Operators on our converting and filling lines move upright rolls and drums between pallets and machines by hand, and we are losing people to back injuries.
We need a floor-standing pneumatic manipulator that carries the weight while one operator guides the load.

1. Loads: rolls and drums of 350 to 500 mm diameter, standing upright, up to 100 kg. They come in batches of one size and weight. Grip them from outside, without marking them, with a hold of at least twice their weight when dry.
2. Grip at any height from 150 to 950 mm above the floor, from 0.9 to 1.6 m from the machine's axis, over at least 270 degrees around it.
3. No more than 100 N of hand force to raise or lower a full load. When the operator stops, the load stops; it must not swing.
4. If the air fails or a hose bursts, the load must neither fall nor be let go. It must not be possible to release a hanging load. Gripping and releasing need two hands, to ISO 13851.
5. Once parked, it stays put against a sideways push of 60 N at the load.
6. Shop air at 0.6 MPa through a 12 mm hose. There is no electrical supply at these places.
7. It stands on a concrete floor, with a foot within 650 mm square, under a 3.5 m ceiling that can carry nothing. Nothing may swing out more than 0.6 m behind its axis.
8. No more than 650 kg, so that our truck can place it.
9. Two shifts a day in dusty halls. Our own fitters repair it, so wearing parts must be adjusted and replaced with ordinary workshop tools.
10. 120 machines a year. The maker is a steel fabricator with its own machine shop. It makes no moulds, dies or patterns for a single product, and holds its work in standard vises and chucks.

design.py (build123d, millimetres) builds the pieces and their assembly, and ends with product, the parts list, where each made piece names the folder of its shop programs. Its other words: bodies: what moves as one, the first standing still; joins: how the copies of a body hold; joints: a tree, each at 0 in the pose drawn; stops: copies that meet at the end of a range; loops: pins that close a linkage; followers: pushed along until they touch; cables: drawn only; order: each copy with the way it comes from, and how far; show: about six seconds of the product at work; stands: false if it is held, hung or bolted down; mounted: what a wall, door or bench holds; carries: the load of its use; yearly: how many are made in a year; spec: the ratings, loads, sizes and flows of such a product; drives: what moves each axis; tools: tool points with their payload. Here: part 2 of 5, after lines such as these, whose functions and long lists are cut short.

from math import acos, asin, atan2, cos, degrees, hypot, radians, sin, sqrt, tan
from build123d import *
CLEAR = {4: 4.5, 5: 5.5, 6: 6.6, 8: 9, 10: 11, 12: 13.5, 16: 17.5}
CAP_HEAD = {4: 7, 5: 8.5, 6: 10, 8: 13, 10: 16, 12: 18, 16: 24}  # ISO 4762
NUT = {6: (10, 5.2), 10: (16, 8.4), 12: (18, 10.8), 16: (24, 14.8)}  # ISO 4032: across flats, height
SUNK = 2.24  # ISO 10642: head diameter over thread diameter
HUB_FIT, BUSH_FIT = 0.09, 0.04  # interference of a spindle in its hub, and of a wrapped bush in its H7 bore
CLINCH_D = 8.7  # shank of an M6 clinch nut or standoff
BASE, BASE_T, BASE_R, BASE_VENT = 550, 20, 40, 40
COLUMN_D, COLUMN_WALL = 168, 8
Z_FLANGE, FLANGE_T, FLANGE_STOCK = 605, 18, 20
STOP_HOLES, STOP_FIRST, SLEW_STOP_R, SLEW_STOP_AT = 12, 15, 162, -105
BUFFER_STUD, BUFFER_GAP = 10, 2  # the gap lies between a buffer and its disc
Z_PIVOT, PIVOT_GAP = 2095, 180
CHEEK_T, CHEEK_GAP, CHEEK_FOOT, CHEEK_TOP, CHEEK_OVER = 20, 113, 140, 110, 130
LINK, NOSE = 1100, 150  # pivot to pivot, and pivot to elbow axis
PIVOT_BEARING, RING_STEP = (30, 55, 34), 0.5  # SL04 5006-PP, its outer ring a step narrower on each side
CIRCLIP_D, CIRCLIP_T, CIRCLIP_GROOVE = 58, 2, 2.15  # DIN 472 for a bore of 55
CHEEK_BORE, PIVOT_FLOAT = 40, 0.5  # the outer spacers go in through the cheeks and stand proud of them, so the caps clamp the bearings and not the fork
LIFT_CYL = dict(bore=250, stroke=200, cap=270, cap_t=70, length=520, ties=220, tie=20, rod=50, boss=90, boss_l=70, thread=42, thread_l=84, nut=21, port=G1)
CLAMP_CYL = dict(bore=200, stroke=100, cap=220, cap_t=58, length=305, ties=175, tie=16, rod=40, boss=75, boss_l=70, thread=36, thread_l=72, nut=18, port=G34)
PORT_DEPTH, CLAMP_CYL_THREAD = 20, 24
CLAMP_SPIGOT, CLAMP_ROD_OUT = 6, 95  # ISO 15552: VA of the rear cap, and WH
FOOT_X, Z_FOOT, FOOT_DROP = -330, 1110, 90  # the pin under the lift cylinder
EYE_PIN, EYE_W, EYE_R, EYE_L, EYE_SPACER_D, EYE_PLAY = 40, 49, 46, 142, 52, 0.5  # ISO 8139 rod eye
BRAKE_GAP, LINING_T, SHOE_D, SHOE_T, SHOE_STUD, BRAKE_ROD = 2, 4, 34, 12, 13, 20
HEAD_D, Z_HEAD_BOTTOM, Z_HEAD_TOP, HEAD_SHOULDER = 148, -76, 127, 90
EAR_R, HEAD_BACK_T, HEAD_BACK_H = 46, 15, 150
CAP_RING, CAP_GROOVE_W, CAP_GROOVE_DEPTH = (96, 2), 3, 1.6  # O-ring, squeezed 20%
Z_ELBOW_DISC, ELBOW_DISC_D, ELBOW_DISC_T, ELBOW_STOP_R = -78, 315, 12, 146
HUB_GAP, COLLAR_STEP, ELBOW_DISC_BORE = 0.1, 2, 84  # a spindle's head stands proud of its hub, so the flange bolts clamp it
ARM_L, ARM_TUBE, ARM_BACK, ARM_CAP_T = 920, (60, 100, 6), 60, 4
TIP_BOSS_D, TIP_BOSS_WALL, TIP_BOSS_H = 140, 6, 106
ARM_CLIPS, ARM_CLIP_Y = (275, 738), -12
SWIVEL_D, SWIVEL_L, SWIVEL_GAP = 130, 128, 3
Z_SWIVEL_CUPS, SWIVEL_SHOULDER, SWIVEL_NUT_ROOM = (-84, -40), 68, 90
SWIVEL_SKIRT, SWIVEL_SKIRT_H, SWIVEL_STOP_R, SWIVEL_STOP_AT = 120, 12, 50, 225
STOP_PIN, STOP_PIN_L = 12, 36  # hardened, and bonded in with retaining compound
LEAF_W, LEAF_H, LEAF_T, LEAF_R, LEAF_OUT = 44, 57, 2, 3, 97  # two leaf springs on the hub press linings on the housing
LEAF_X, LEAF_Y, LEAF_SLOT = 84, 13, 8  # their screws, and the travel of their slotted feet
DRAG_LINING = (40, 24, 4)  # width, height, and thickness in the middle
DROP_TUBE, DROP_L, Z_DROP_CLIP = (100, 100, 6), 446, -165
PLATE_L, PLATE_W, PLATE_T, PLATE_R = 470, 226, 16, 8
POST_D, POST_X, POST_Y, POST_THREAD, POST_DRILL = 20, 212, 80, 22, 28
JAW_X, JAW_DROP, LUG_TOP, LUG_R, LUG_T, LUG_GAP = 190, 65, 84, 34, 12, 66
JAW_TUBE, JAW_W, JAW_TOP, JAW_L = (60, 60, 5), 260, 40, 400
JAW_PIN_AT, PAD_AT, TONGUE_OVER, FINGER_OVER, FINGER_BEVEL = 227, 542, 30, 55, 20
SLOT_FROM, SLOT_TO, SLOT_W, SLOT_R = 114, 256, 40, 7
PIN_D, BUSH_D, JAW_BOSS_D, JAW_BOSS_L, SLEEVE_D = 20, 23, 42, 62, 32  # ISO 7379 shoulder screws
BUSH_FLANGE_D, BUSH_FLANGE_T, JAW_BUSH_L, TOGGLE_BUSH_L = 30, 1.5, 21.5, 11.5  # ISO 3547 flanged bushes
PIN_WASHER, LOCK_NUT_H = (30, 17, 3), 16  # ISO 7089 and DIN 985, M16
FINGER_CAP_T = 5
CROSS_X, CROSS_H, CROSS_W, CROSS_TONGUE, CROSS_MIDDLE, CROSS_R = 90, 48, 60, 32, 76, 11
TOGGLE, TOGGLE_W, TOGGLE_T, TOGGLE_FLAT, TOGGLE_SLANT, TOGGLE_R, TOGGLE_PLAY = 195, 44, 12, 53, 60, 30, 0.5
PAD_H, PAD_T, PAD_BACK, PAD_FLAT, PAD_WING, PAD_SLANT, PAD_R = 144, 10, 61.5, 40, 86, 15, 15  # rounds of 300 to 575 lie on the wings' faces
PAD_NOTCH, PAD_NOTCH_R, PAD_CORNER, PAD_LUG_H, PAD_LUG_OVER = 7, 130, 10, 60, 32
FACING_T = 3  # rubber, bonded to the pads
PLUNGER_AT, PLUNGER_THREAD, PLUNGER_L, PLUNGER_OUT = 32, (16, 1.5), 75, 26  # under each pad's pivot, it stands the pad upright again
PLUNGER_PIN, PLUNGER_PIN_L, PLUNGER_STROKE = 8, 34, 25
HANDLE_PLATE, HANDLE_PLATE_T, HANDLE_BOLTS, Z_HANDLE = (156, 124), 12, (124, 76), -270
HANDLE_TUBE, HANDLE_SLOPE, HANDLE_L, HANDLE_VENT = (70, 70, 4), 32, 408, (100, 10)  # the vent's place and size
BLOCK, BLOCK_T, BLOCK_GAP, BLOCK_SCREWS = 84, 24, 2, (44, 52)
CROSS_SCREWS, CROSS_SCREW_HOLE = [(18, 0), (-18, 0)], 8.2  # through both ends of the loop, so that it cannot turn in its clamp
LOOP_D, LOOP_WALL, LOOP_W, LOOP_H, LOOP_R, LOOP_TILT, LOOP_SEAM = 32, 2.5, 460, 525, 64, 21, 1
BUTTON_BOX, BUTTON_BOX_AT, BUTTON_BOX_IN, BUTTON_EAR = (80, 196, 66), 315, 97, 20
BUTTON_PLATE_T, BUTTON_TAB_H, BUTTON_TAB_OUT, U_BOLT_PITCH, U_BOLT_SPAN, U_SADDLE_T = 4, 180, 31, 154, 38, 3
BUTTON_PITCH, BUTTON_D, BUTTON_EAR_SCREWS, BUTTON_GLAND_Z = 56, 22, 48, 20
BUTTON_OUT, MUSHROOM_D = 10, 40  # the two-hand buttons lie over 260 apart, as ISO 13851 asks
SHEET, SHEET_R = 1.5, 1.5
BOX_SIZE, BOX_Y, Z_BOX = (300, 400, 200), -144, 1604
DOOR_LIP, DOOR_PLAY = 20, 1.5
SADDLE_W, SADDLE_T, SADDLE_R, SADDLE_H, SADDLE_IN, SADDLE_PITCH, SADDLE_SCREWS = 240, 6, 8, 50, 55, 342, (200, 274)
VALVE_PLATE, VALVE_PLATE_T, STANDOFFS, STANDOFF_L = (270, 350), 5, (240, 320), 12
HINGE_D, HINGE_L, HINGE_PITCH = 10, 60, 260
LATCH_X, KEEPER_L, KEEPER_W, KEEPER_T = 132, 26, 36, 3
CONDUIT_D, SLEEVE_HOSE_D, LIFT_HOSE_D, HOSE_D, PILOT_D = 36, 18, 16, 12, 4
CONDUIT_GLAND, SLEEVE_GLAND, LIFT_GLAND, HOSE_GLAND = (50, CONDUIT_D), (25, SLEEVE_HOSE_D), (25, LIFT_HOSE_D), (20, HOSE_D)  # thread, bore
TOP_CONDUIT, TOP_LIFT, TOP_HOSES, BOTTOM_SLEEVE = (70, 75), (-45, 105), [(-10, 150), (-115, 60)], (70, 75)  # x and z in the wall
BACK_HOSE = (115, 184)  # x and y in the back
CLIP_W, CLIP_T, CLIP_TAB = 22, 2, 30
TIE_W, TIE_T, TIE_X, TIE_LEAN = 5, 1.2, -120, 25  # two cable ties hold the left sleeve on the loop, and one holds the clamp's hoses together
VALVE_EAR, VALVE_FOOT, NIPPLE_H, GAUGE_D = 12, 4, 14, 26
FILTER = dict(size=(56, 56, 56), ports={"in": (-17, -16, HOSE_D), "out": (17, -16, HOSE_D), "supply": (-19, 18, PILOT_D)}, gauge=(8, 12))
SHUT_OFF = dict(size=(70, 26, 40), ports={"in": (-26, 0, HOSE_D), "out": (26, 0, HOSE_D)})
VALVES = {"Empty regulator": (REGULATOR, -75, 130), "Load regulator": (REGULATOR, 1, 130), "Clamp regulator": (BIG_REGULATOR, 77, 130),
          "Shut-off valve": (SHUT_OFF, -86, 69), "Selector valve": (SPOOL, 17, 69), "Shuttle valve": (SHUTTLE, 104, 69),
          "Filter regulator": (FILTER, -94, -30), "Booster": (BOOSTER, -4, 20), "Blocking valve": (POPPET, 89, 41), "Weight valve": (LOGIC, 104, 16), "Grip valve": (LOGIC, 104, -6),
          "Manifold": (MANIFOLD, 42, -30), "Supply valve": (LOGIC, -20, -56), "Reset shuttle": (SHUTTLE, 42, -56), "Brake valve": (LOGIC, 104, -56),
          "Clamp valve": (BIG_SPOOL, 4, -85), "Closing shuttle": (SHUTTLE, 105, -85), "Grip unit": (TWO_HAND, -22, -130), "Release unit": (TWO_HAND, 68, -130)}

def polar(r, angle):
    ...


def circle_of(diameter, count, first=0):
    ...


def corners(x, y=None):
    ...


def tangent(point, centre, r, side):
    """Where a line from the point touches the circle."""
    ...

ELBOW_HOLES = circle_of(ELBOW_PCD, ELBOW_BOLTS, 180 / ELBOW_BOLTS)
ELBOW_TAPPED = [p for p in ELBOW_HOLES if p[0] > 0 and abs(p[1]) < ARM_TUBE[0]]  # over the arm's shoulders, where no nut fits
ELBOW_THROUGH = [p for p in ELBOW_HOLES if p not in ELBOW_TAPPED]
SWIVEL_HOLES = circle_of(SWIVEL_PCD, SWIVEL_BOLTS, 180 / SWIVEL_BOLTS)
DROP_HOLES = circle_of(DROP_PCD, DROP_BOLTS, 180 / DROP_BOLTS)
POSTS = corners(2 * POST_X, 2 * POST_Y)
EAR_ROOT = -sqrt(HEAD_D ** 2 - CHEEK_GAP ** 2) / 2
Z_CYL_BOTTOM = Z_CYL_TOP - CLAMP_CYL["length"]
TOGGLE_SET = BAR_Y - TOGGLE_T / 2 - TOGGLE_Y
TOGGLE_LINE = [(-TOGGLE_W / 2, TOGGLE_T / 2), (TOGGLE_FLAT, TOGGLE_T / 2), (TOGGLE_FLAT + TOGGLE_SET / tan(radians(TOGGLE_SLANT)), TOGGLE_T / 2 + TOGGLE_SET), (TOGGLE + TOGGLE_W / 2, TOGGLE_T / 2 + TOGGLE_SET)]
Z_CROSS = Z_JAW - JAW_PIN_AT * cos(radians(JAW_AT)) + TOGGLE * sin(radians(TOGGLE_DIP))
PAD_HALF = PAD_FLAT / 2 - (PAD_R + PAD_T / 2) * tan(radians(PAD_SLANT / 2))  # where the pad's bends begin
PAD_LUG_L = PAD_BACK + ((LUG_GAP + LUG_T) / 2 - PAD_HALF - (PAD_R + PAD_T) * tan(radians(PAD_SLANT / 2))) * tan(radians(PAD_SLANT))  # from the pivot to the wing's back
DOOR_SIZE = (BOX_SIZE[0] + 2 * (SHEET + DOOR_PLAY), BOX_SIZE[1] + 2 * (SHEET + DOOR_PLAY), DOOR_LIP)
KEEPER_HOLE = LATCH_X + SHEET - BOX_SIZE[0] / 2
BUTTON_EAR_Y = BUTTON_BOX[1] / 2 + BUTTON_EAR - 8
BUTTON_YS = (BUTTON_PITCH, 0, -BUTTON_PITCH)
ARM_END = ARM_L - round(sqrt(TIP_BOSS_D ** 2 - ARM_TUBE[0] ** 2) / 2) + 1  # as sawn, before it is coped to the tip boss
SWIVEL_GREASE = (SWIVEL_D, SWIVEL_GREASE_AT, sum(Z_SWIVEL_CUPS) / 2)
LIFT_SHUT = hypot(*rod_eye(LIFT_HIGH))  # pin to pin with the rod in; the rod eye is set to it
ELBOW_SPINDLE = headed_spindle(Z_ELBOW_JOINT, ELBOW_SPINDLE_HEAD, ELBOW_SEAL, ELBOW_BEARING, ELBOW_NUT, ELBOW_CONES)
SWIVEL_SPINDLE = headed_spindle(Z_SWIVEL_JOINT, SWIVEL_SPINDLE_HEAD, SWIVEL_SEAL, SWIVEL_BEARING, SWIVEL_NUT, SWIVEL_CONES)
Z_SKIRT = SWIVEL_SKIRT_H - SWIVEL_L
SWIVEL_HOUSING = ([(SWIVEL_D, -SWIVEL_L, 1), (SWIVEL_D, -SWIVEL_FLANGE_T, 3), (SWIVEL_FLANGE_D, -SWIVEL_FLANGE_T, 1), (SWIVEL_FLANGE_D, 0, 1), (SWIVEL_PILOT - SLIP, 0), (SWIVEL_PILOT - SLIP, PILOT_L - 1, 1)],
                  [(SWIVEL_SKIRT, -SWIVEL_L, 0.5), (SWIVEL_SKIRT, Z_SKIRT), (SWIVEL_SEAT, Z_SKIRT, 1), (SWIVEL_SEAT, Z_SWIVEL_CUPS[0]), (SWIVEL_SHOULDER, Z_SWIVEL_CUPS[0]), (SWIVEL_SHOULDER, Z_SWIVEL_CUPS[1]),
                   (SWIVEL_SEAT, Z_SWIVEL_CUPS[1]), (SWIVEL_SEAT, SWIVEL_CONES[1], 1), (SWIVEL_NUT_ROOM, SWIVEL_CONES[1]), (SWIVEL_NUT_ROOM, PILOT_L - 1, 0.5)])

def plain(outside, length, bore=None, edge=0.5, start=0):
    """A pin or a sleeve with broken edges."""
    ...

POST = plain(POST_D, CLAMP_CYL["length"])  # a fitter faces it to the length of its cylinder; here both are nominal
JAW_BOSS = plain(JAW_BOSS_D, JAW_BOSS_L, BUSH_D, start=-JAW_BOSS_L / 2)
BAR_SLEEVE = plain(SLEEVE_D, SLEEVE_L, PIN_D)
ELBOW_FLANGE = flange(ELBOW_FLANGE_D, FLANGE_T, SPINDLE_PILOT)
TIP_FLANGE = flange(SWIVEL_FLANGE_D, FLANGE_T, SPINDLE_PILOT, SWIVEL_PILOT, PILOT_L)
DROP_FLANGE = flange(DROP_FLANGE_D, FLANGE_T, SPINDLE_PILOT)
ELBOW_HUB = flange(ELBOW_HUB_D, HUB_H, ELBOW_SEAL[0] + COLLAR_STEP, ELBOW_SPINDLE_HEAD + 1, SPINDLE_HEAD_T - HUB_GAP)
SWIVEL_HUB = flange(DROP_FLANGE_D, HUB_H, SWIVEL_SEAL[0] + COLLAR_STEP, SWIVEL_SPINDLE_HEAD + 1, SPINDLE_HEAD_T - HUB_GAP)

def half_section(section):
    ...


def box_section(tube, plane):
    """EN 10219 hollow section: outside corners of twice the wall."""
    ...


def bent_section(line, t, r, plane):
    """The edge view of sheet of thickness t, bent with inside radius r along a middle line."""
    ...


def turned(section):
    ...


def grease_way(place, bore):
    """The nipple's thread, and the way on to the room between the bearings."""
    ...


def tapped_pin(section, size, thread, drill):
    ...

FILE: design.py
def make_head_ear():
    """The origin is the lower pivot."""
    root = NOSE + EAR_ROOT
    top = (root, Z_HEAD_TOP - 10)
    with BuildPart() as part:
        with BuildSketch():
            with Locations((0, PIVOT_GAP / 2)):
                SlotCenterToCenter(PIVOT_GAP, 2 * EAR_R, rotation=90)
            Polygon((0, -EAR_R), (root, -EAR_R), top, tangent(top, (0, PIVOT_GAP), EAR_R, 1), (0, PIVOT_GAP), align=None)
        extrude(amount=CHEEK_T)
        with Locations((0, 0), (0, PIVOT_GAP)):
            Hole(CHEEK_BORE / 2)
    return part.part


def make_head_back():
    """Ties the ears to the housing"""
    with BuildPart() as part:
        with BuildSketch():
            Rectangle(CHEEK_GAP, HEAD_BACK_H, align=(Align.CENTER, Align.MIN))
        extrude(amount=HEAD_BACK_T)
    return part.part


def make_elbow_spindle():
    return turned(ELBOW_SPINDLE)


def make_elbow_hub():
    with BuildPart() as part:
        revolve(half_section(ELBOW_HUB))
        with Locations(*ELBOW_HOLES):
            Hole(CLEAR[12] / 2)
    return part.part


def make_elbow_disc():
    with BuildPart() as part:
        with BuildSketch():
            Circle(ELBOW_DISC_D / 2)
            Circle(ELBOW_DISC_BORE / 2, mode=Mode.SUBTRACT)
        extrude(amount=ELBOW_DISC_T)
        with Locations(*circle_of(2 * ELBOW_STOP_R, STOP_HOLES, STOP_FIRST)):
            Hole(12 / 2)
        with Locations(Plane.XY.offset(ELBOW_DISC_T)), Locations(*ELBOW_HOLES):
            CounterSinkHole(CLEAR[12] / 2, SUNK * 12 / 2, counter_sink_angle=90)
    return part.part


# ================================================================ outer arm and swivel
def make_elbow_flange():
    with BuildPart() as part:
        revolve(half_section(ELBOW_FLANGE))
        with Locations(*ELBOW_THROUGH):
            Hole(CLEAR[12] / 2)
        with Locations(*ELBOW_TAPPED):
            Hole(12 / 2)
    return part.part


def make_arm_tube():
    with BuildPart() as part:
        extrude(box_section(ARM_TUBE, Plane.YZ.offset(-ARM_BACK)), amount=ARM_BACK + ARM_END)
        with Locations((ARM_L, 0)):
            Hole(TIP_BOSS_D / 2)
        with Locations(*[(x, ARM_CLIP_Y, ARM_TUBE[1] / 2) for x in ARM_CLIPS]):
            Hole(6 / 2, 2 * ARM_TUBE[2])
    return part.part


def make_arm_cap():
    w, h, wall = ARM_TUBE
    with BuildPart() as part:
        with BuildSketch():
            RectangleRounded(w - wall, h - wall, 1.5 * wall)
        extrude(amount=ARM_CAP_T)
    return part.part


def make_tip_boss():
    return make_ring(TIP_BOSS_D, TIP_BOSS_D - 2 * TIP_BOSS_WALL, TIP_BOSS_H)


def make_tip_cap():
    return make_ring(TIP_BOSS_D - TIP_BOSS_WALL, 0, ARM_CAP_T)


def make_tip_flange():
    with BuildPart() as part:
        revolve(half_section(TIP_FLANGE))
        with Locations(*SWIVEL_HOLES):
            Hole(CLEAR[12] / 2)
    return part.part


def make_swivel_housing():
    with BuildPart() as part:
        revolve(half_section(SWIVEL_HOUSING))
        with Locations(*SWIVEL_HOLES):
            Hole(CLEAR[12] / 2)
        with Locations(Plane((*polar(SWIVEL_STOP_R, SWIVEL_STOP_AT), Z_SKIRT), z_dir=(0, 0, -1))):  # stop pin
            Hole(STOP_PIN / 2, STOP_PIN_L - SWIVEL_SKIRT_H)
        grease_way(SWIVEL_GREASE, SWIVEL_SHOULDER)
    return part.part


def make_swivel_spindle():
    return turned(SWIVEL_SPINDLE)


def make_swivel_hub():
    with BuildPart() as part:
        revolve(half_section(SWIVEL_HUB))
        with Locations(*DROP_HOLES):
            Hole(12 / 2)
        with Locations(*corners(2 * LEAF_X, 2 * LEAF_Y)):  # leaf springs
            Hole(6 / 2)
        with Locations((SWIVEL_STOP_R, 0)):  # stop pin
            Hole(STOP_PIN / 2)
    return part.part


# ================================================================ drop tube and clamp
def make_drop_flange():
    with BuildPart() as part:
        revolve(half_section(DROP_FLANGE))
        with Locations(*DROP_HOLES):
            Hole(CLEAR[12] / 2)
    return part.part


def make_drop_tube():
    with BuildPart() as part:
        extrude(box_section(DROP_TUBE, Plane.XY), amount=DROP_L)
        with Locations(Plane.XZ.offset(DROP_TUBE[1] / 2)), Locations((-CLIP_TAB, DROP_L + FLANGE_T + Z_DROP_CLIP)):
            Hole(6 / 2, 2 * DROP_TUBE[2])
    return part.part


def cylinder_plate():
    """The middle hole takes the clamp cylinder's spigot: the rear one in the top plate, the rod's in the bottom plate."""
    with BuildPart() as part:
        with BuildSketch():
            RectangleRounded(PLATE_L, PLATE_W, PLATE_R)
        extrude(amount=PLATE_T)
        Hole(CLAMP_CYL["boss"] / 2 + 0.5)
        with Locations(*corners(CLAMP_CYL["ties"])):
            Hole(CLEAR[16] / 2)
        with Locations(*POSTS):
            Hole(CLEAR[10] / 2)
    return part.part


def make_top_plate():
    return cylinder_plate()


def make_bottom_plate():
    return cylinder_plate()


def make_post():
    return tapped_pin(POST, 10, POST_THREAD, POST_DRILL)


def make_jaw_lug():
    """The origin is the jaw's pivot."""
    left, right = (-LUG_TOP / 2, JAW_DROP), (LUG_TOP / 2, JAW_DROP)
    with BuildPart() as part:
        with BuildSketch():
            Circle(LUG_R)
            Polygon(right, left, tangent(left, (0, 0), LUG_R, 1), tangent(right, (0, 0), LUG_R, -1), align=None)
        extrude(amount=LUG_T)
        Hole(PIN_D / 2)
    return part.part


def crosshead_plan():
    with BuildSketch() as plan:
        Rectangle(2 * CROSS_X + CROSS_H, CROSS_TONGUE)
        Rectangle(CROSS_MIDDLE, CROSS_W)
        fillet(plan.vertices().filter_by(lambda v: abs(v.X) < CROSS_X and abs(v.Y) < CROSS_W / 2 - 1), CROSS_R)
    return plan.sketch


def make_crosshead():
    with BuildPart() as part:
        extrude(crosshead_plan(), amount=CROSS_H / 2, both=True)
        with BuildSketch(Plane.XZ):
            SlotCenterToCenter(2 * CROSS_X, CROSS_H)
            with GridLocations(2 * CROSS_X, 0, 2, 1):
                Circle(PIN_D / 2, mode=Mode.SUBTRACT)
        extrude(amount=CROSS_W, both=True, mode=Mode.INTERSECT)
        Hole(CLAMP_CYL["thread"] / 2)  # M36 x 2
    return part.part


def make_toggle_link():
    """Quenched and tempered plate, joggled from the crosshead out to the jaw's side bar."""
    with BuildPart() as part:
        extrude(bent_section(TOGGLE_LINE, TOGGLE_T, TOGGLE_R, Plane.XZ), amount=TOGGLE_W, both=True)
        with BuildSketch():
            with Locations((TOGGLE / 2, 0)):
                SlotCenterToCenter(TOGGLE, TOGGLE_W)
        extrude(amount=TOGGLE_SET + TOGGLE_T, mode=Mode.INTERSECT)
        with Locations((0, 0), (TOGGLE, 0)):
            Hole(BUSH_D / 2)
    return part.part


def mitred_tube(tube, length, start, end):
    """A box tube along x from 0 to length on its axis; each end leans by its angle in the x-y plane."""
    reach = tube[0]
    lean = [reach * tan(radians(a)) for a in (start, end)]
    with BuildPart() as part:
        extrude(box_section(tube, Plane.YZ.offset(-reach)), amount=length + 2 * reach)
        for x, way, shift in ((0, -1, lean[0]), (length, 1, lean[1])):
            split(bisect_by=Plane((x, 0, 0), z_dir=(way * reach, -way * shift, 0)), keep=Keep.BOTTOM)
    return part.part


SIDE_BAR_L, CROSS_BAR_L = JAW_L - JAW_TUBE[0], JAW_W - JAW_TUBE[0]
BAR_TOP = JAW_TOP + JAW_TUBE[0] / 2


def side_bar(hand):
    """x runs down the jaw and +y out of its window; the slot for the toggle link is on the +z or -z face."""
    with BuildPart() as part:
        add(mitred_tube(JAW_TUBE, SIDE_BAR_L, -45, 45))
        with BuildSketch(Plane.XY.offset(hand * JAW_TUBE[1] / 2)):
            with Locations(((SLOT_FROM + SLOT_TO) / 2 - BAR_TOP, 0)):
                RectangleRounded(SLOT_TO - SLOT_FROM, SLOT_W, SLOT_R)
        extrude(amount=2 * JAW_TUBE[2], both=True, mode=Mode.SUBTRACT)
        with Locations(Plane.XZ), Locations((JAW_PIN_AT - BAR_TOP, 0)):
            Hole(SLEEVE_D / 2 + 0.1)
    return part.part


def make_left_side_bar():
    return side_bar(1)


def make_right_side_bar():
    return side_bar(-1)


def make_cross_bar():
    return mitred_tube(JAW_TUBE, CROSS_BAR_L, -45, 45)


def make_jaw_tongue():
    with BuildPart() as part:
        add(mitred_tube(JAW_TUBE, TONGUE_OVER + JAW_TOP, 0, 0))
        with Locations((TONGUE_OVER, 0)):
            Hole(JAW_BOSS_D / 2 + 0.1)
    return part.part


FINGER_PIN = PAD_AT - JAW_TOP - JAW_L


def make_jaw_finger():
    with BuildPart() as part:
        add(mitred_tube(JAW_TUBE, FINGER_PIN + FINGER_OVER, 0, -FINGER_BEVEL))
        with Locations((FINGER_PIN, 0)):
            Hole(JAW_BOSS_D / 2 + 0.1)
        with Locations(Plane.XZ.offset(JAW_TUBE[0] / 2)), Locations((FINGER_PIN + PLUNGER_AT, 0)):
            Hole(PLUNGER_THREAD[0] / 2, 2 * JAW_TUBE[2])
    return part.part


def make_finger_cap():
    w, h, wall = JAW_TUBE
    with BuildPart() as part:
        with BuildSketch():
            RectangleRounded(round((w - wall) / cos(radians(FINGER_BEVEL))), h - wall, 1.5 * wall)
        extrude(amount=FINGER_CAP_T)
        Hole(8 / 2)  # vents the jaw while it is welded, and is shut by a screw
    return part.part


def make_jaw_boss():
    return turned(JAW_BOSS)


def make_bar_sleeve():
    return turned(BAR_SLEEVE)


def pad_wing(plane):
    """One wing of a pad from the end of its bend outward, with its notched edge."""
    with BuildSketch(plane) as sketch:
        Rectangle(PAD_WING, PAD_H, align=(Align.MIN, Align.CENTER))
        fillet(sketch.vertices().group_by(Axis.X)[-1], PAD_CORNER)
        with Locations((PAD_WING - PAD_NOTCH + PAD_NOTCH_R, 0)):
            Circle(PAD_NOTCH_R, mode=Mode.SUBTRACT)
    return sketch.sketch


WING_ROOT = Pos(PAD_HALF, 0, PAD_T + PAD_R) * Rot(0, -PAD_SLANT, 0) * Pos(0, 0, -PAD_T - PAD_R)


def make_pad():
    """A trough that takes an upright round workpiece between its wings; its back is z = 0."""
    with BuildPart() as part:
        with BuildSketch():
            Rectangle(PAD_HALF, PAD_H, align=(Align.MIN, Align.CENTER))
        extrude(amount=PAD_T)
        bend = Axis((PAD_HALF, 0, PAD_T + PAD_R), (0, -1, 0))
        revolve(part.faces().sort_by(Axis.X)[-1], bend, PAD_SLANT)
        extrude(pad_wing(Plane(WING_ROOT)), amount=PAD_T)
        mirror(about=Plane.YZ)
    return part.part


def make_pad_facing():
    with BuildPart() as part:
        with BuildSketch():
            Rectangle(2 * PAD_HALF, PAD_H)
        extrude(amount=FACING_T)
    return part.part


def make_wing_facing():
    with BuildPart() as part:
        extrude(pad_wing(Plane.XY), amount=FACING_T)
    return part.part


def make_pad_lug():
    """Flat bar, sawn at the slant of the wing that it stands on; the origin is the pad's pivot."""
    lean = LUG_T / 2 * tan(radians(PAD_SLANT))
    with BuildPart() as part:
        with BuildSketch(Plane.XZ):
            Polygon((lean - PAD_LUG_L, 0), (PAD_LUG_OVER, 0), (PAD_LUG_OVER, LUG_T), (-lean - PAD_LUG_L, LUG_T), align=None)
        extrude(amount=PAD_LUG_H / 2, both=True)
        Hole(PIN_D / 2)
    return part.part


# ================================================================ handle
def make_handle_plate():
    with BuildPart() as part:
        with BuildSketch():
            RectangleRounded(*HANDLE_PLATE, 6)
            with Locations(*corners(*HANDLE_BOLTS)):
                Circle(CLEAR[10] / 2, mode=Mode.SUBTRACT)
        extrude(amount=HANDLE_PLATE_T)
    return part.part


def make_handle_arm():
    with BuildPart() as part:
        add(mitred_tube(HANDLE_TUBE, HANDLE_L, HANDLE_SLOPE, 0))
        with Locations((HANDLE_VENT[0], 0, HANDLE_TUBE[1] / 2)):
            Hole(HANDLE_VENT[1] / 2, 2 * HANDLE_TUBE[2])
    return part.part


def clamp_block(hole):
    """Half of the split clamp that holds the loop; the loop's bar lies along x, and the block above it."""
    with BuildPart() as part:
        with BuildSketch(Plane.YZ):
            with Locations((0, BLOCK_GAP / 2)):
                Rectangle(BLOCK, BLOCK_T, align=(Align.CENTER, Align.MIN))
            Circle(LOOP_D / 2, mode=Mode.SUBTRACT)
        extrude(amount=BLOCK / 2, both=True)
        with Locations(*corners(*BLOCK_SCREWS), *CROSS_SCREWS):
            Hole(hole / 2)
    return part.part


def make_loop_seat():
    return clamp_block(8)


def make_loop_cap():
    return clamp_block(CLEAR[8])


LOOP_LEAN = Rot(HANDLE_SLOPE + LOOP_TILT, 0, 0)  # from the split clamp to the loop


def make_handle_loop():
    """One tube bent round; its two ends meet inside the split clamp."""
    half = LOOP_W / 2
    with BuildPart() as part:
        with BuildLine():
            FilletPolyline((LOOP_SEAM / 2, 0), (half, 0), (half, -LOOP_H), (-half, -LOOP_H), (-half, 0), (-LOOP_SEAM / 2, 0), radius=LOOP_R)
        with BuildSketch(Plane.YZ.offset(LOOP_SEAM / 2)):
            Circle(LOOP_D / 2)
            Circle(LOOP_D / 2 - LOOP_WALL, mode=Mode.SUBTRACT)
        sweep()
        with Locations(LOOP_LEAN.inverse()), Locations(*CROSS_SCREWS):
            Cylinder(CROSS_SCREW_HOLE / 2, 2 * LOOP_D, mode=Mode.SUBTRACT)
    return part.part


def tray(size, ear=0):
    """A pan of sheet, its outside bottom on z = 0, with closed corners; the two walls at the ends of y may have ears turned outward."""
    w, h, depth = size
    bend = SHEET + SHEET_R
    with BuildPart() as part:
        for plane, across, along, out in ((Plane.XZ, w, h, 0), (Plane.YZ, h, w, ear)):
            wall, top = (across - SHEET) / 2, depth - SHEET / 2
            side = [(wall, top), (across / 2 + out, top)] if out else [(wall, depth)]
            line = [(-x, z) for x, z in side[::-1]] + [(-wall, SHEET / 2), (wall, SHEET / 2)] + side
            extrude(bent_section(line, SHEET, SHEET_R, plane), amount=along / 2 - bend, both=True)
            with BuildSketch(plane):
                with Locations((wall, bend), (-wall, bend)):
                    Rectangle(SHEET, depth - bend - (bend if out else 0), align=(Align.CENTER, Align.MIN))
            extrude(amount=along / 2 - SHEET - 0.2, both=True)
    return part.part


def make_button_box():
    with BuildPart() as part:
        add(tray(BUTTON_BOX, BUTTON_EAR))
        with Locations(*corners(BUTTON_EAR_SCREWS, 2 * BUTTON_EAR_Y)):
            Hole(CLEAR[4] / 2)
        with Locations(Plane((0, BUTTON_BOX[1] / 2, BUTTON_GLAND_Z), z_dir=(0, 1, 0))):
            Hole(SLEEVE_GLAND[0] / 2 + 0.25, 2 * SHEET)
    return part.part


U_BOLT_HOLES = [(x - BUTTON_BOX_IN, y) for x, y in corners(U_BOLT_SPAN, U_BOLT_PITCH)]


def make_button_plate():
    """Front of a button box, with a tab out to the loop's leg."""
    with BuildPart() as part:
        with BuildSketch():
            RectangleRounded(BUTTON_BOX[0], BUTTON_BOX[1] + 2 * BUTTON_EAR, 5)
            RectangleRounded(BUTTON_BOX_IN + BUTTON_TAB_OUT, BUTTON_TAB_H, 5, align=(Align.MAX, Align.CENTER))
            with Locations(*[(-BUTTON_OUT, y) for y in BUTTON_YS]):
                Circle(BUTTON_D / 2 + 0.25, mode=Mode.SUBTRACT)  # IEC 60947-5-1, 22.5
            with Locations(*U_BOLT_HOLES):
                Circle(CLEAR[6] / 2, mode=Mode.SUBTRACT)
        extrude(amount=BUTTON_PLATE_T)
        with Locations(*corners(BUTTON_EAR_SCREWS, 2 * BUTTON_EAR_Y)):
            Hole(4 / 2)
    return part.part


# ================================================================ control box
SADDLE_HOLES = [(x, (SADDLE_PITCH - SADDLE_SCREWS[1]) / 2) for x in (SADDLE_SCREWS[0] / 2, -SADDLE_SCREWS[0] / 2)]


def saddle_plan(reach):
    """The saddle seen from above, coped to the mast, as far as y = -reach."""
    with BuildSketch() as sketch:
        Polygon((-SADDLE_W / 2, -reach), (SADDLE_W / 2, -reach), (SADDLE_W / 2, BOX_Y + 30), (COLUMN_D / 2 - 8, -SADDLE_IN), (8 - COLUMN_D / 2, -SADDLE_IN), (-SADDLE_W / 2, BOX_Y + 30), align=None)
        Circle(COLUMN_D / 2, mode=Mode.SUBTRACT)
    return sketch.sketch


def make_box_saddle():
    line = [(-SADDLE_IN, SADDLE_T / 2), (BOX_Y + SADDLE_T / 2, SADDLE_T / 2), (BOX_Y + SADDLE_T / 2, SADDLE_H)]
    with BuildPart() as part:
        extrude(bent_section(line, SADDLE_T, SADDLE_R, Plane.YZ), amount=SADDLE_W / 2, both=True)
        extrude(saddle_plan(-BOX_Y), amount=SADDLE_H, mode=Mode.INTERSECT)
        with Locations(Plane.XZ.offset(-BOX_Y)), Locations(*SADDLE_HOLES):
            Hole(6 / 2, 2 * SADDLE_T)
    return part.part


BOX_BACK_HOLES = [(*p, CLEAR[6]) for p in corners(*SADDLE_SCREWS)] + [(*p, CLINCH_D) for p in corners(*STANDOFFS)] + [(*BACK_HOSE, HOSE_GLAND[0] + 0.5)]
BOX_WALL_HOLES = [(1, *TOP_CONDUIT, CONDUIT_GLAND[0] + 0.5), *[(1, *p, HOSE_GLAND[0] + 0.5) for p in TOP_HOSES], (1, *TOP_LIFT, LIFT_GLAND[0] + 0.5),
                  (-1, *BOTTOM_SLEEVE, SLEEVE_GLAND[0] + 0.5)]


def make_control_box():
    """Its folded corners are not welded shut"""
    with BuildPart() as part:
        add(tray(BOX_SIZE))
        for x, y, d in BOX_BACK_HOLES:
            with Locations((x, y, SHEET)):
                Hole(d / 2, 2 * SHEET)
        for side, x, z, d in BOX_WALL_HOLES:
            with Locations(Plane((x, side * BOX_SIZE[1] / 2, z), z_dir=(0, side, 0))):
                Hole(d / 2, 2 * SHEET)
    return part.part


def make_box_door():
    with BuildPart() as part:
        add(tray(DOOR_SIZE))
        with Locations((LATCH_X, 0)):
            Hole(CLEAR[8] / 2)  # wide, for the play of the hinges
    return part.part


def make_latch_keeper():
    """The tab in the box that carries the nut for the door's wing screw"""
    with BuildPart() as part:
        with BuildSketch() as sketch:
            Rectangle(KEEPER_L, KEEPER_W, align=(Align.MAX, Align.CENTER))
            fillet(sketch.vertices().group_by(Axis.X)[0], 8)
        extrude(amount=KEEPER_T)
        with Locations((KEEPER_HOLE, 0)):
            Hole(CLINCH_D / 2)
    return part.part


def valve_screws(kind):
    return [(side * (kind["size"][0] + VALVE_EAR) / 2, 0) for side in (1, -1)]


VALVE_HOLES = [(x + dx, y) for kind, x, y in VALVES.values() for dx, _ in valve_screws(kind)]


def make_valve_plate():
    with BuildPart() as part:
        with BuildSketch():
            RectangleRounded(*VALVE_PLATE, 8)
            with Locations(*corners(*STANDOFFS)):
                Circle(CLEAR[6] / 2, mode=Mode.SUBTRACT)
        extrude(amount=VALVE_PLATE_T)
        with Locations(*VALVE_HOLES):
            Hole(5 / 2)
    return part.part


# ================================================================ bought: fasteners
def hexagon(flats, plane=Plane.XY):
    with BuildSketch(plane) as sketch:
        RegularPolygon(flats / 2, 6, major_radius=False)
    return sketch.sketch


def socket_screw(section, top, key, depth):
    with BuildPart() as part:
        revolve(half_section((section, None)))
        extrude(hexagon(key, Plane.XY.offset(top)), amount=-depth, mode=Mode.SUBTRACT)
    return part.part


def make_cap_screw(d, length):
    return socket_screw([(d, -length, 0.6), (d, 0), (CAP_HEAD[d], 0), (CAP_HEAD[d], d, d / 10)], d, round(0.83 * d), 0.55 * d)


def make_sunk_screw(d, length):
    return socket_screw([(d, -length, 0.6), (d, -(SUNK - 1) * d / 2), (SUNK * d, 0)], 0, 2 * d / 3, 0.35 * d)


SHOULDER_THREAD, SHOULDER_HEAD = 22, 14  # ISO 7379, shoulder 20 with M16


def make_shoulder_screw(length):
    shank = PIN_D - 0.04
    return socket_screw([(16, -length - SHOULDER_THREAD, 1), (16, -length), (shank, -length, 0.3), (shank, 0), (30, 0), (30, SHOULDER_HEAD, 1.5)], SHOULDER_HEAD, 10, 8)


def hex_nut(d, flats, height):
    with BuildPart() as part:
        extrude(hexagon(flats), amount=height)
        revolve(half_section(([(flats, 0), (1.2 * flats, 0.12 * height), (1.2 * flats, 0.88 * height), (flats, height)], [(d, 0), (d, height)])), mode=Mode.INTERSECT)
    return part.part


def make_nut(d):
    return hex_nut(d, *NUT[d])


def make_lock_nut():
    flats, steel = NUT[16][0], 10.5
    with BuildPart() as part:
        add(hex_nut(16, flats, steel))
        revolve(half_section(([(flats - 1, steel), (flats - 1, LOCK_NUT_H, 1.5)], [(16, steel), (16, LOCK_NUT_H)])))
    return part.part


def make_ring(outside, bore, height):
    with BuildPart() as part:
        with BuildSketch():
            Circle(outside / 2)
            if bore:
                Circle(bore / 2, mode=Mode.SUBTRACT)
        extrude(amount=height)
    return part.part


def make_dowel(d, length):
    return turned(plain(d, length, edge=1))


def make_clinch_nut():
    return turned(([(CLINCH_D, -0.9), (CLINCH_D, 0), (11, 0), (11, 4)], [(6, -0.9), (6, 4)]))


def make_o_ring():
    bore, cord = CAP_RING
    with BuildPart() as part:
        Torus((bore + cord) / 2, cord / 2)
    return part.part


LEVEL_L = 45


def make_levelling_screw():
    with BuildPart() as part:
        add(hex_nut(16, NUT[16][0], 10))
        revolve(half_section(([(16, -LEVEL_L, 0.6), (16, 10)], None)))
    return part.part


def make_anchor():
    """Stud, washer and nut; the 125 that go into the concrete are left out"""
    with BuildPart() as part:
        revolve(half_section(([(16, 0), (16, BASE_T), (34, BASE_T), (34, BASE_T + 3), (16, BASE_T + 3), (16, BASE_T + 26, 1.5)], None)))
        with Locations((0, 0, BASE_T + 3)):
            add(make_nut(16))
    return part.part


U_BOLT_LEG = 32


def make_u_bolt():
    with BuildPart() as part:
        with BuildLine(Plane.XZ):
            Line((U_BOLT_SPAN / 2, U_BOLT_LEG), (U_BOLT_SPAN / 2, 0))
            ThreePointArc((U_BOLT_SPAN / 2, 0), (0, -U_BOLT_SPAN / 2), (-U_BOLT_SPAN / 2, 0))
            Line((-U_BOLT_SPAN / 2, 0), (-U_BOLT_SPAN / 2, U_BOLT_LEG))
        with BuildSketch(Plane((U_BOLT_SPAN / 2, 0, U_BOLT_LEG))):
            Circle(6 / 2)
        sweep()
    return part.part


def make_u_bolt_saddle():
    """It lies between the tube and the plate; the tube's axis is y."""
    with BuildPart() as part:
        with BuildSketch(Plane.XY.offset(LOOP_D / 2 + U_SADDLE_T)):
            SlotCenterToCenter(U_BOLT_SPAN, 14)
            with GridLocations(U_BOLT_SPAN, 0, 2, 1):
                Circle(CLEAR[6] / 2, mode=Mode.SUBTRACT)
        extrude(amount=-12)
        Cylinder(LOOP_D / 2, LOOP_D, rotation=(90, 0, 0), mode=Mode.SUBTRACT)
    return part.part


# ================================================================ bought: bearings
def raceway(bearing, z):
    d, outside, _, cup = bearing
    return outside - (outside - d) * (0.4 - 0.24 * z / cup)


def make_cup(bearing):
    """Its back face is z = 0."""
    _, outside, _, cup = bearing
    return turned(([(outside, 0, 1), (outside, cup, 0.5)], [(raceway(bearing, 0), 0), (raceway(bearing, cup), cup)]))


def make_cone(bearing):
    """Inner ring with its rollers, where it lies in the cup."""
    d, outside, width, cup = bearing
    rib = d + 0.4 * (outside - d)
    return turned(([(raceway(bearing, 1) - 0.06, 1), (raceway(bearing, cup + 1) - 0.06, cup + 1), (rib, width - 1), (rib, width)], [(d, 1, 1), (d, width, 1)]))


def make_pivot_ring(outer):
    """The inner ring carries the rollers."""
    d, outside, width = PIVOT_BEARING
    step, rib = RING_STEP * outer, 4 - 0.1 * outer
    track = [(x + 0.06 * outer, z) for x, z in ((41, step), (41, rib), (48, rib), (48, width - rib), (41, width - rib), (41, width - step))]
    return turned(([(outside, step, 0.5), (outside, width - step, 0.5)], track) if outer else (track, [(d, 0, 1), (d, width, 1)]))


def make_circlip():
    with BuildPart() as part:
        with BuildSketch():
            Circle(CIRCLIP_D / 2)
            with Locations((1.5, 0)):
                Circle(CIRCLIP_D / 2 - 4.5, mode=Mode.SUBTRACT)
            Rectangle(CIRCLIP_D, 16, align=(Align.MIN, Align.CENTER), mode=Mode.SUBTRACT)
        extrude(amount=CIRCLIP_T)
    return part.part


def make_bush(length):
    """Its flange lies on z = 0, and its sleeve goes down."""
    low, shell, bore = BUSH_FLANGE_T - length, BUSH_D + BUSH_FIT, PIN_D + 0.02
    return turned(([(shell, low, 0.5), (shell, 0), (BUSH_FLANGE_D, 0), (BUSH_FLANGE_D, BUSH_FLANGE_T)], [(bore, low), (bore, BUSH_FLANGE_T, 0.5)]))


def make_swivel_leaf():
    """Leaf spring as it stands under load; the origin is on the swivel's axis, at the top of the hub."""
    upright = SWIVEL_D / 2 + DRAG_LINING[2] + LEAF_T / 2
    with BuildPart() as part:
        extrude(bent_section([(LEAF_OUT, LEAF_T / 2), (upright, LEAF_T / 2), (upright, LEAF_H)], LEAF_T, LEAF_R, Plane.XZ), amount=LEAF_W / 2, both=True)
        with BuildSketch():
            with Locations((LEAF_X, LEAF_Y), (LEAF_X, -LEAF_Y)):
                SlotCenterToCenter(LEAF_SLOT, CLEAR[6])
        extrude(amount=2 * LEAF_T, mode=Mode.SUBTRACT)
    return part.part


def make_swivel_lining():
    """Its hollow face lies on the swivel housing, whose axis is z."""
    w, h, t = DRAG_LINING
    with BuildPart() as part:
        with BuildSketch():
            with Locations((SWIVEL_D / 2 + t, 0)):
                Rectangle(2 * t, w, align=(Align.MAX, Align.CENTER))
            Circle(SWIVEL_D / 2 + 0.02, mode=Mode.SUBTRACT)
        extrude(amount=h)
    return part.part


def make_grease_nipple():
    with BuildPart() as part:
        revolve(half_section(([(6, -5.5, 0.6), (6, 0), (6, 3), (4.5, 4.5), (4.5, 6), (6.5, 7.5), (6.5, 8), (4, 10)], None)))
        extrude(hexagon(7), amount=3)
    return part.part


def make_buffer(buffer):
    d, length = buffer["d"], buffer["length"]
    return turned(([(8, -BUFFER_STUD, 0.6), (8, 0), (d, 0), (d, 2), (d - 2, 4), (d - 2, length - 5), (d, length - 3), (d, length, 0.5)], None))


def make_stop_spacer(buffer):
    return make_ring(CAP_HEAD[12], 13, buffer["spacer"])


PLUNGER_COLLAR, PLUNGER_GUIDE = (12, 4), 6

def make_plunger_body():
    """The finger's face is z = 0."""
    d, (collar, thick), neck = PLUNGER_THREAD[0], PLUNGER_COLLAR, PLUNGER_OUT - PLUNGER_GUIDE
    back, floor = PLUNGER_OUT - PLUNGER_L, neck - thick - PLUNGER_STROKE
    return turned(([(d, back, 1), (d, PLUNGER_OUT)], [(0, back), (0, floor), (collar + 0.1, floor), (collar + 0.1, neck), (PLUNGER_PIN + 0.06, neck), (PLUNGER_PIN + 0.06, PLUNGER_OUT)]))


def make_plunger_pin():
    """Its round tip is z = 0."""
    (collar, thick), r = PLUNGER_COLLAR, PLUNGER_PIN / 2
    with BuildPart() as part:
        revolve(half_section(([(collar, -PLUNGER_PIN_L), (collar, thick - PLUNGER_PIN_L), (PLUNGER_PIN, thick - PLUNGER_PIN_L), (PLUNGER_PIN, -r)], None)))
        with Locations((0, 0, -r)):
            Sphere(r)
    return part.part


def make_seal(seal):
    """Its lip points to the lower face."""
    d, outside, width = seal
    return turned(([(outside, 0, 0.5), (outside, width, 0.5)], [(outside - 8, 0), (outside - 8, width - 3), (d + 6, width - 3), (d + 6, 2), (d + 3, 2), (d, 4), (d, 5), (d + 3, width)]))


def make_shaft_nut(nut):
    """In its outer face are four holes for a pin spanner and the sockets of three locking screws."""
    d, _, outside, width = nut
    with BuildPart() as part:
        revolve(half_section(([(d + 0.55 * (outside - d), 0), (outside, 4), (outside, width, 0.5)], [(d, 0), (d, width)])))
        with Locations((0, 0, width)):
            with PolarLocations((d + outside) / 4, 4, 45):
                Hole((outside - d) / 8, 6)
            with PolarLocations((d + outside) / 4, 3):
                Hole(3 / 2, 3)
    return part.part


# ================================================================ bought: cylinders
def piston_length(cyl):
    return cyl["length"] - 2 * cyl["cap_t"] - cyl["stroke"]


def port_heights(cyl):
    return cyl["cap_t"] / 2, cyl["length"] - cyl["cap_t"] / 2


def tie_rod_cylinder(cyl):
    """The rear face is z = 0, the rod comes out at the top, and the ports face +y."""
    length, cap_t = cyl["length"], cyl["cap_t"]
    with BuildPart() as part:
        with BuildSketch(Plane.XY, Plane.XY.offset(length - cap_t)) as cap:
            Rectangle(cyl["cap"], cyl["cap"])
            chamfer(cap.vertices(), 6)
        extrude(amount=cap_t)
        with BuildSketch():
            Circle(cyl["bore"] / 2 + 5)
            with Locations(*corners(cyl["ties"])):
                Circle(cyl["tie"] / 2)
        extrude(amount=length)
        revolve(half_section(([(cyl["boss"], length), (cyl["boss"], length + cyl["boss_l"] - 15), (cyl["boss"] - 12, length + cyl["boss_l"])], None)))
        revolve(half_section(([(cyl["bore"], cap_t), (cyl["bore"], length - cap_t), (cyl["rod"] + 0.1, length - cap_t), (cyl["rod"] + 0.1, length + cyl["boss_l"])], None)), mode=Mode.SUBTRACT)
        for z, way in zip(port_heights(cyl), (1, -1)):
            with Locations(Plane((0, cyl["cap"] / 2, z), z_dir=(0, 1, 0))):
                CounterBoreHole(7, cyl["port"][0] / 2, PORT_DEPTH, 55)
            with Locations(Plane((0, cyl["cap"] / 2 - 48, z), z_dir=(0, 0, -way))):
                Hole(6, cap_t / 2 + 1)
    return part.part


def make_lift_cylinder():
    """With its tie-rod nuts and the swivel foot."""
    cyl = LIFT_CYL
    with BuildPart() as part:
        add(tie_rod_cylinder(cyl))
        for plane in (Plane.XY.offset(-18), Plane.XY.offset(cyl["length"])):
            with Locations(plane), Locations(*corners(cyl["ties"])):
                add(hex_nut(cyl["tie"] - 4, 30, 18))
        with BuildSketch():
            RectangleRounded(cyl["ties"] - 50, cyl["ties"] - 50, 15)
        extrude(amount=-25)
        with BuildSketch(Plane.XZ):
            Rectangle(2 * EYE_R, FOOT_DROP, align=(Align.CENTER, Align.MAX))
            with Locations((0, -FOOT_DROP)):
                Circle(EYE_R)
                Circle(EYE_PIN / 2 + 0.02, mode=Mode.SUBTRACT)
        extrude(amount=EYE_W / 2, both=True)
    return part.part


def make_clamp_cylinder():
    with BuildPart() as part:
        add(tie_rod_cylinder(CLAMP_CYL))
        revolve(half_section(([(CLAMP_CYL["boss"], -CLAMP_SPIGOT, 1), (CLAMP_CYL["boss"], 0)], None)))
        with Locations(Plane.XY, Plane.XY.offset(CLAMP_CYL["length"])), Locations(*corners(CLAMP_CYL["ties"])):
            Cylinder(16 / 2, 2 * CLAMP_CYL_THREAD, mode=Mode.SUBTRACT)
    return part.part


def make_piston_rod(cyl, shoulder):
    """The piston's rear face is z = 0."""
    piston = piston_length(cyl)
    return turned(([(cyl["bore"] - 0.1, 0, 1), (cyl["bore"] - 0.1, piston, 1), (cyl["rod"], piston), (cyl["rod"], shoulder, 1), (cyl["thread"], shoulder), (cyl["thread"], shoulder + cyl["thread_l"], 1.5)], None))


LIFT_ROD_L = round(LIFT_SHUT) - FOOT_DROP - LIFT_CYL["cap_t"] - EYE_L - LIFT_CYL["nut"] - 5
CLAMP_ROD_L = CLAMP_CYL["length"] - CLAMP_CYL["cap_t"] + CLAMP_ROD_OUT
Z_CLAMP_PISTON = Z_CROSS + CROSS_H / 2 + CLAMP_CYL["nut"] + 2 + CLAMP_ROD_L
CLAMP_AT = Z_CLAMP_PISTON - piston_length(CLAMP_CYL) - CLAMP_CYL["cap_t"] - Z_CYL_BOTTOM  # how far the rod is drawn in
EYE_THREAD = 62


def make_rod_eye():
    with BuildPart() as part:
        revolve(half_section(([(65, -EYE_L, 1), (65, 22 - EYE_L), (56, 28 - EYE_L), (56, -65), (EYE_W - 4, -EYE_R + 10)], None)))
        with BuildSketch(Plane.XZ):
            Circle(EYE_R)
        extrude(amount=EYE_W / 2 - 8, both=True)
        Cylinder(EYE_SPACER_D / 2, EYE_W, rotation=(90, 0, 0))
        Cylinder(EYE_PIN / 2 + 0.02, 2 * EYE_W, rotation=(90, 0, 0), mode=Mode.SUBTRACT)
        with Locations(Plane((0, 0, -EYE_L), z_dir=(0, 0, -1))):
            Hole(LIFT_CYL["thread"] / 2, EYE_THREAD)
    return part.part


BRAKE_WALL, BRAKE_PISTON, BRAKE_NIPPLE = 8, 14, 22


def make_brake_cylinder(brake):
    """Compact cylinder with spring return: its mounting face is z = 0, the rod points down, the fitting is on -y."""
    length, side = brake["length"], brake["side"]
    with BuildPart() as part:
        with BuildSketch():
            RectangleRounded(side, side, 8)
        extrude(amount=-length)
        revolve(half_section(([(BRAKE_ROD + 0.1, -length), (BRAKE_ROD + 0.1, BRAKE_WALL - length), (brake["bore"] - 4, BRAKE_WALL - length), (brake["bore"] - 4, -BRAKE_WALL)], None)), mode=Mode.SUBTRACT)
        with Locations(*corners(brake["screws"])):
            Hole(brake["screw"] / 2, brake["thread"])
        with BuildSketch(Plane.XZ.offset(side / 2)):
            with Locations((0, -length / 2)):
                Circle(SLEEVE_HOSE_D / 2)
        extrude(amount=BRAKE_NIPPLE)
    return part.part


def make_brake_piston(brake):
    """Its rod end is z = 0."""
    top = brake["length"] + brake["rod_out"] - BRAKE_WALL
    return turned(([(BRAKE_ROD, 0, 0.5), (BRAKE_ROD, top - BRAKE_PISTON), (brake["bore"] - 4.1, top - BRAKE_PISTON), (brake["bore"] - 4.1, top)], [(10, 0), (10, SHOE_STUD + 3)]))


# ================================================================ bought: air fittings, valves and box hardware
def elbow_sizes(thread):
    """Thread length, height of the tube's axis, and length of the tube socket."""
    return round(thread[0] / 2), round(thread[0]) + 4, round(1.4 * thread[0])


def elbow_top(thread):
    return elbow_sizes(thread)[1] + round(0.45 * thread[0]) + 4


TAP_X = 5.5


def make_port_elbow(thread, taps=()):
    """It screws in along -z, and the hose leaves along +x; taps for pilot tubes may stand on top."""
    d = thread[0]
    depth, high, out = elbow_sizes(thread)
    with BuildPart() as part:
        revolve(half_section(([(d, -depth, 1), (d, 0), (0.85 * d + 6, 0), (0.85 * d + 6, elbow_top(thread), 3)], None)))
        for x in taps:
            with Locations((x, 0, elbow_top(thread))):
                add(make_ring(PILOT_D + 5, PILOT_D + 0.2, NIPPLE_H))
        extrude(hexagon(round(d) + 5), amount=d / 3)
        with BuildSketch(Plane.YZ):
            with Locations((0, high)):
                Circle(0.3 * d + 4)
        extrude(amount=out)
        with Locations((0, 0, -depth)):
            Cylinder(d / 5, depth + high + 2, align=(Align.CENTER, Align.CENTER, Align.MIN), mode=Mode.SUBTRACT)
        with Locations(Plane((out, 0, high), z_dir=(1, 0, 0))):
            Hole(d / 6, out)
    return part.part


def make_port_plug(thread, length):
    """Silencer, safety valve or drain cock."""
    d = thread[0]
    with BuildPart() as part:
        revolve(half_section(([(d, -elbow_sizes(thread)[0], 1), (d, 0), (0.9 * d, length / 3), (0.7 * d, length, 1)], None)))
        extrude(hexagon(round(d) + 5), amount=d / 3)
    return part.part


GLAND_THREAD, GLAND_NUT_T = 9, 5


def gland_height(gland):
    return 12 + gland[0] // 2


def make_gland(gland):
    d, bore = gland
    with BuildPart() as part:
        revolve(half_section(([(d, -GLAND_THREAD, 0.5), (d, 0), (d + 1, 0), (d + 1, gland_height(gland), 3)], None)))
        extrude(hexagon(d + 4), amount=4)
        Hole(bore / 2 + 0.2)
    return part.part


def make_gland_nut(gland):
    return hex_nut(gland[0], gland[0] + 4, GLAND_NUT_T)


CLIP_AXIS = CONDUIT_D / 2 + CLIP_T + 0.5


def make_conduit_clip():
    """P-clip: its screw is at the origin, and the conduit runs along x at y = CLIP_TAB."""
    with BuildPart() as part:
        with BuildSketch(Plane.YZ):
            with Locations((-9, 0)):
                Rectangle(CLIP_TAB + 9, 2 * CLIP_T, align=Align.MIN)
            with Locations((CLIP_TAB, CLIP_AXIS)):
                Circle(CLIP_AXIS - 0.1)
                Circle(CLIP_AXIS - CLIP_T, mode=Mode.SUBTRACT)
        extrude(amount=CLIP_W / 2, both=True)
        Hole(CLEAR[6] / 2)
    return part.part


def tie_span(d):
    return (d + SLEEVE_HOSE_D) / 2 + 0.5


def make_cable_tie(d):
    """It goes round a tube of diameter d on the z axis, and round a sleeve that lies beside it on +x."""
    with BuildPart() as part:
        for grow, mode in ((TIE_T, Mode.ADD), (0, Mode.SUBTRACT)):
            big, small, span = d / 2 + grow, SLEEVE_HOSE_D / 2 + 0.3 + grow, tie_span(d)
            (a, b), (c, e) = (polar(r, degrees(acos((big - small) / span))) for r in (big, small))
            with BuildSketch():
                Circle(big)
                with Locations((span, 0)):
                    Circle(small)
                Polygon((a, -b), (span + c, -e), (span + c, e), (a, b), align=None)
            extrude(amount=TIE_W / 2, both=True, mode=mode)
    return part.part


def valve_body(kind):
    """A valve's block on its foot, with push-in ports on top."""
    w, h, high = kind["size"]
    with BuildPart() as part:
        with BuildSketch():
            RectangleRounded(w + 2 * VALVE_EAR, 20, 3)
            with Locations(*valve_screws(kind)):
                Circle(CLEAR[5] / 2, mode=Mode.SUBTRACT)
        extrude(amount=VALVE_FOOT)
        with BuildSketch():
            RectangleRounded(w, h, 3)
        extrude(amount=high)
        with BuildSketch(Plane.XY.offset(high)):
            for x, y, tube in kind["ports"].values():
                with Locations((x, y)):
                    Circle(tube / 2 + 2.5)
                    Circle(tube / 2 + 0.1, mode=Mode.SUBTRACT)
        extrude(amount=NIPPLE_H)
        if "gauge" in kind:
            with Locations((*kind["gauge"], high)):
                add(turned(([(GAUGE_D, 0), (GAUGE_D, 12, 1)], [(0, 0), (0, 10), (GAUGE_D - 4, 10), (GAUGE_D - 4, 12)])))
    return part.part


def make_shut_off_valve():
    """Its knob has an eye for a padlock."""
    high = SHUT_OFF["size"][2]
    with BuildPart() as part:
        add(valve_body(SHUT_OFF))
        revolve(half_section(([(24, high), (24, high + 12, 2)], None)))
        with BuildSketch(Plane.YZ):
            with Locations((0, high + 18)):
                RectangleRounded(20, 20, 4)
                Circle(7 / 2, mode=Mode.SUBTRACT)
        extrude(amount=3, both=True)
    return part.part


def make_filter_regulator():
    """The bowl hangs down, the knob stands up."""
    _, h, high = FILTER["size"]
    with BuildPart() as part:
        add(valve_body(FILTER))
        with Locations(Plane((0, 0, high / 2), z_dir=(0, 1, 0))):
            add(turned(([(10, -h / 2 - 104), (10, -h / 2 - 92), (46, -h / 2 - 92, 12), (46, h / 2), (38, h / 2), (38, h / 2 + 48, 3)], None)))
    return part.part


def make_regulator(kind, knob):
    """A diaphragm valve with its bonnet; a hand-set one has a knob."""
    w, _, high = kind["size"]
    top = [(12, high + 34), (12, high + 46), (32, high + 46), (32, high + 68, 3)] if knob else []
    with BuildPart() as part:
        add(valve_body(kind))
        revolve(half_section(([(0.7 * w, high), (0.7 * w, high + 20), (0.5 * w, high + 34), *top], None)))
    return part.part


BUTTON_DEPTH, BUTTON_PORTS = 34, [(-6, 14), (6, 14)]
STOP_NECK, STOP_COLLAR, STOP_TRAVEL = 12, 14, 4  # behind the panel's back face, before it, and the mushroom's stroke


def valve_block():
    """3/2 valve behind the panel at z = 0."""
    with BuildPart() as part:
        with BuildSketch():
            RectangleRounded(34, 44, 3)
        extrude(amount=-BUTTON_DEPTH)
        with Locations(Plane((0, 0, -BUTTON_DEPTH), z_dir=(0, 0, -1))), Locations(*[(x, -y) for x, y in BUTTON_PORTS]):
            Hole(PILOT_D / 2 + 0.1, 10)
    return part.part


def make_button_valve(knob=False):
    with BuildPart() as part:
        add(valve_block())
        revolve(half_section(([(BUTTON_D, 0), (BUTTON_D, 12), (19, 12), (19, 18, 1.5)], None)))
        if knob:
            with BuildSketch(Plane.XY.offset(12)):
                SlotOverall(18, 6, rotation=90)
            extrude(amount=18)
    return part.part


def make_stop_valve():
    """The stop button's collar screws into it through the panel."""
    with BuildPart() as part:
        add(valve_block())
        Hole(BUTTON_D / 2, STOP_NECK + 0.5)
    return part.part


def make_stop_collar():
    return turned(([(BUTTON_D, -STOP_NECK, 0.5), (BUTTON_D, BUTTON_PLATE_T), (30, BUTTON_PLATE_T), (30, STOP_COLLAR, 1)], [(16.1, -STOP_NECK), (16.1, 6), (10.1, 6), (10.1, STOP_COLLAR)]))


def make_stop_button():
    """The mushroom head, with the stem that works the valve."""
    foot, head = STOP_TRAVEL - STOP_NECK, STOP_COLLAR + STOP_TRAVEL
    return turned(([(16, foot, 0.5), (16, 6), (10, 6), (10, head), (MUSHROOM_D, head, 1), (MUSHROOM_D, head + 12, 4)], None))


SENSOR_L, SENSOR_PORTS = 44, [(56, 0), (68, 0)]


def make_part_sensor():
    """It clips on a tie rod of the clamp cylinder and lies on the barrel, whose axis is z; its ports face +y"""
    tie = CLAMP_CYL["ties"] / 2
    with BuildPart() as part:
        with BuildSketch():
            with Locations((-tie - 13, tie)):
                Rectangle(52, CLAMP_CYL["cap"] / 2 - tie, align=Align.MIN)
            Circle(CLAMP_CYL["bore"] / 2 + 5, mode=Mode.SUBTRACT)
            with Locations((-tie, tie)):
                Circle(CLAMP_CYL["tie"] / 2, mode=Mode.SUBTRACT)
        extrude(amount=SENSOR_L / 2, both=True)
        with Locations(*[Plane((-x, CLAMP_CYL["cap"] / 2, z), z_dir=(0, 1, 0)) for x, z in SENSOR_PORTS]):
            Hole(PILOT_D / 2 + 0.1, 10)
    return part.part


def make_hinge_half(pin):
    """Weld-on hinge along z, its halves meeting at z = 0; the one on the box carries the pin."""
    half = HINGE_L / 2
    with BuildPart() as part:
        if pin:
            revolve(half_section(([(HINGE_D, -half, 2), (HINGE_D, 0), (5, 0), (5, 20, 0.5)], None)))
        else:
            revolve(half_section(([(HINGE_D, 0), (HINGE_D, half, 2)], [(5.1, 0), (5.1, 22)])))
        with BuildSketch(Plane.XY.offset(-2 if pin else half - 2)):
            with Locations((HINGE_D / 2 - 2, 0 if pin else -6)):
                Rectangle(2.5 + (SHEET + DOOR_PLAY) * pin, 6, align=Align.MIN)
        extrude(amount=4 - half)
    return part.part


WING_SCREW_L = 10
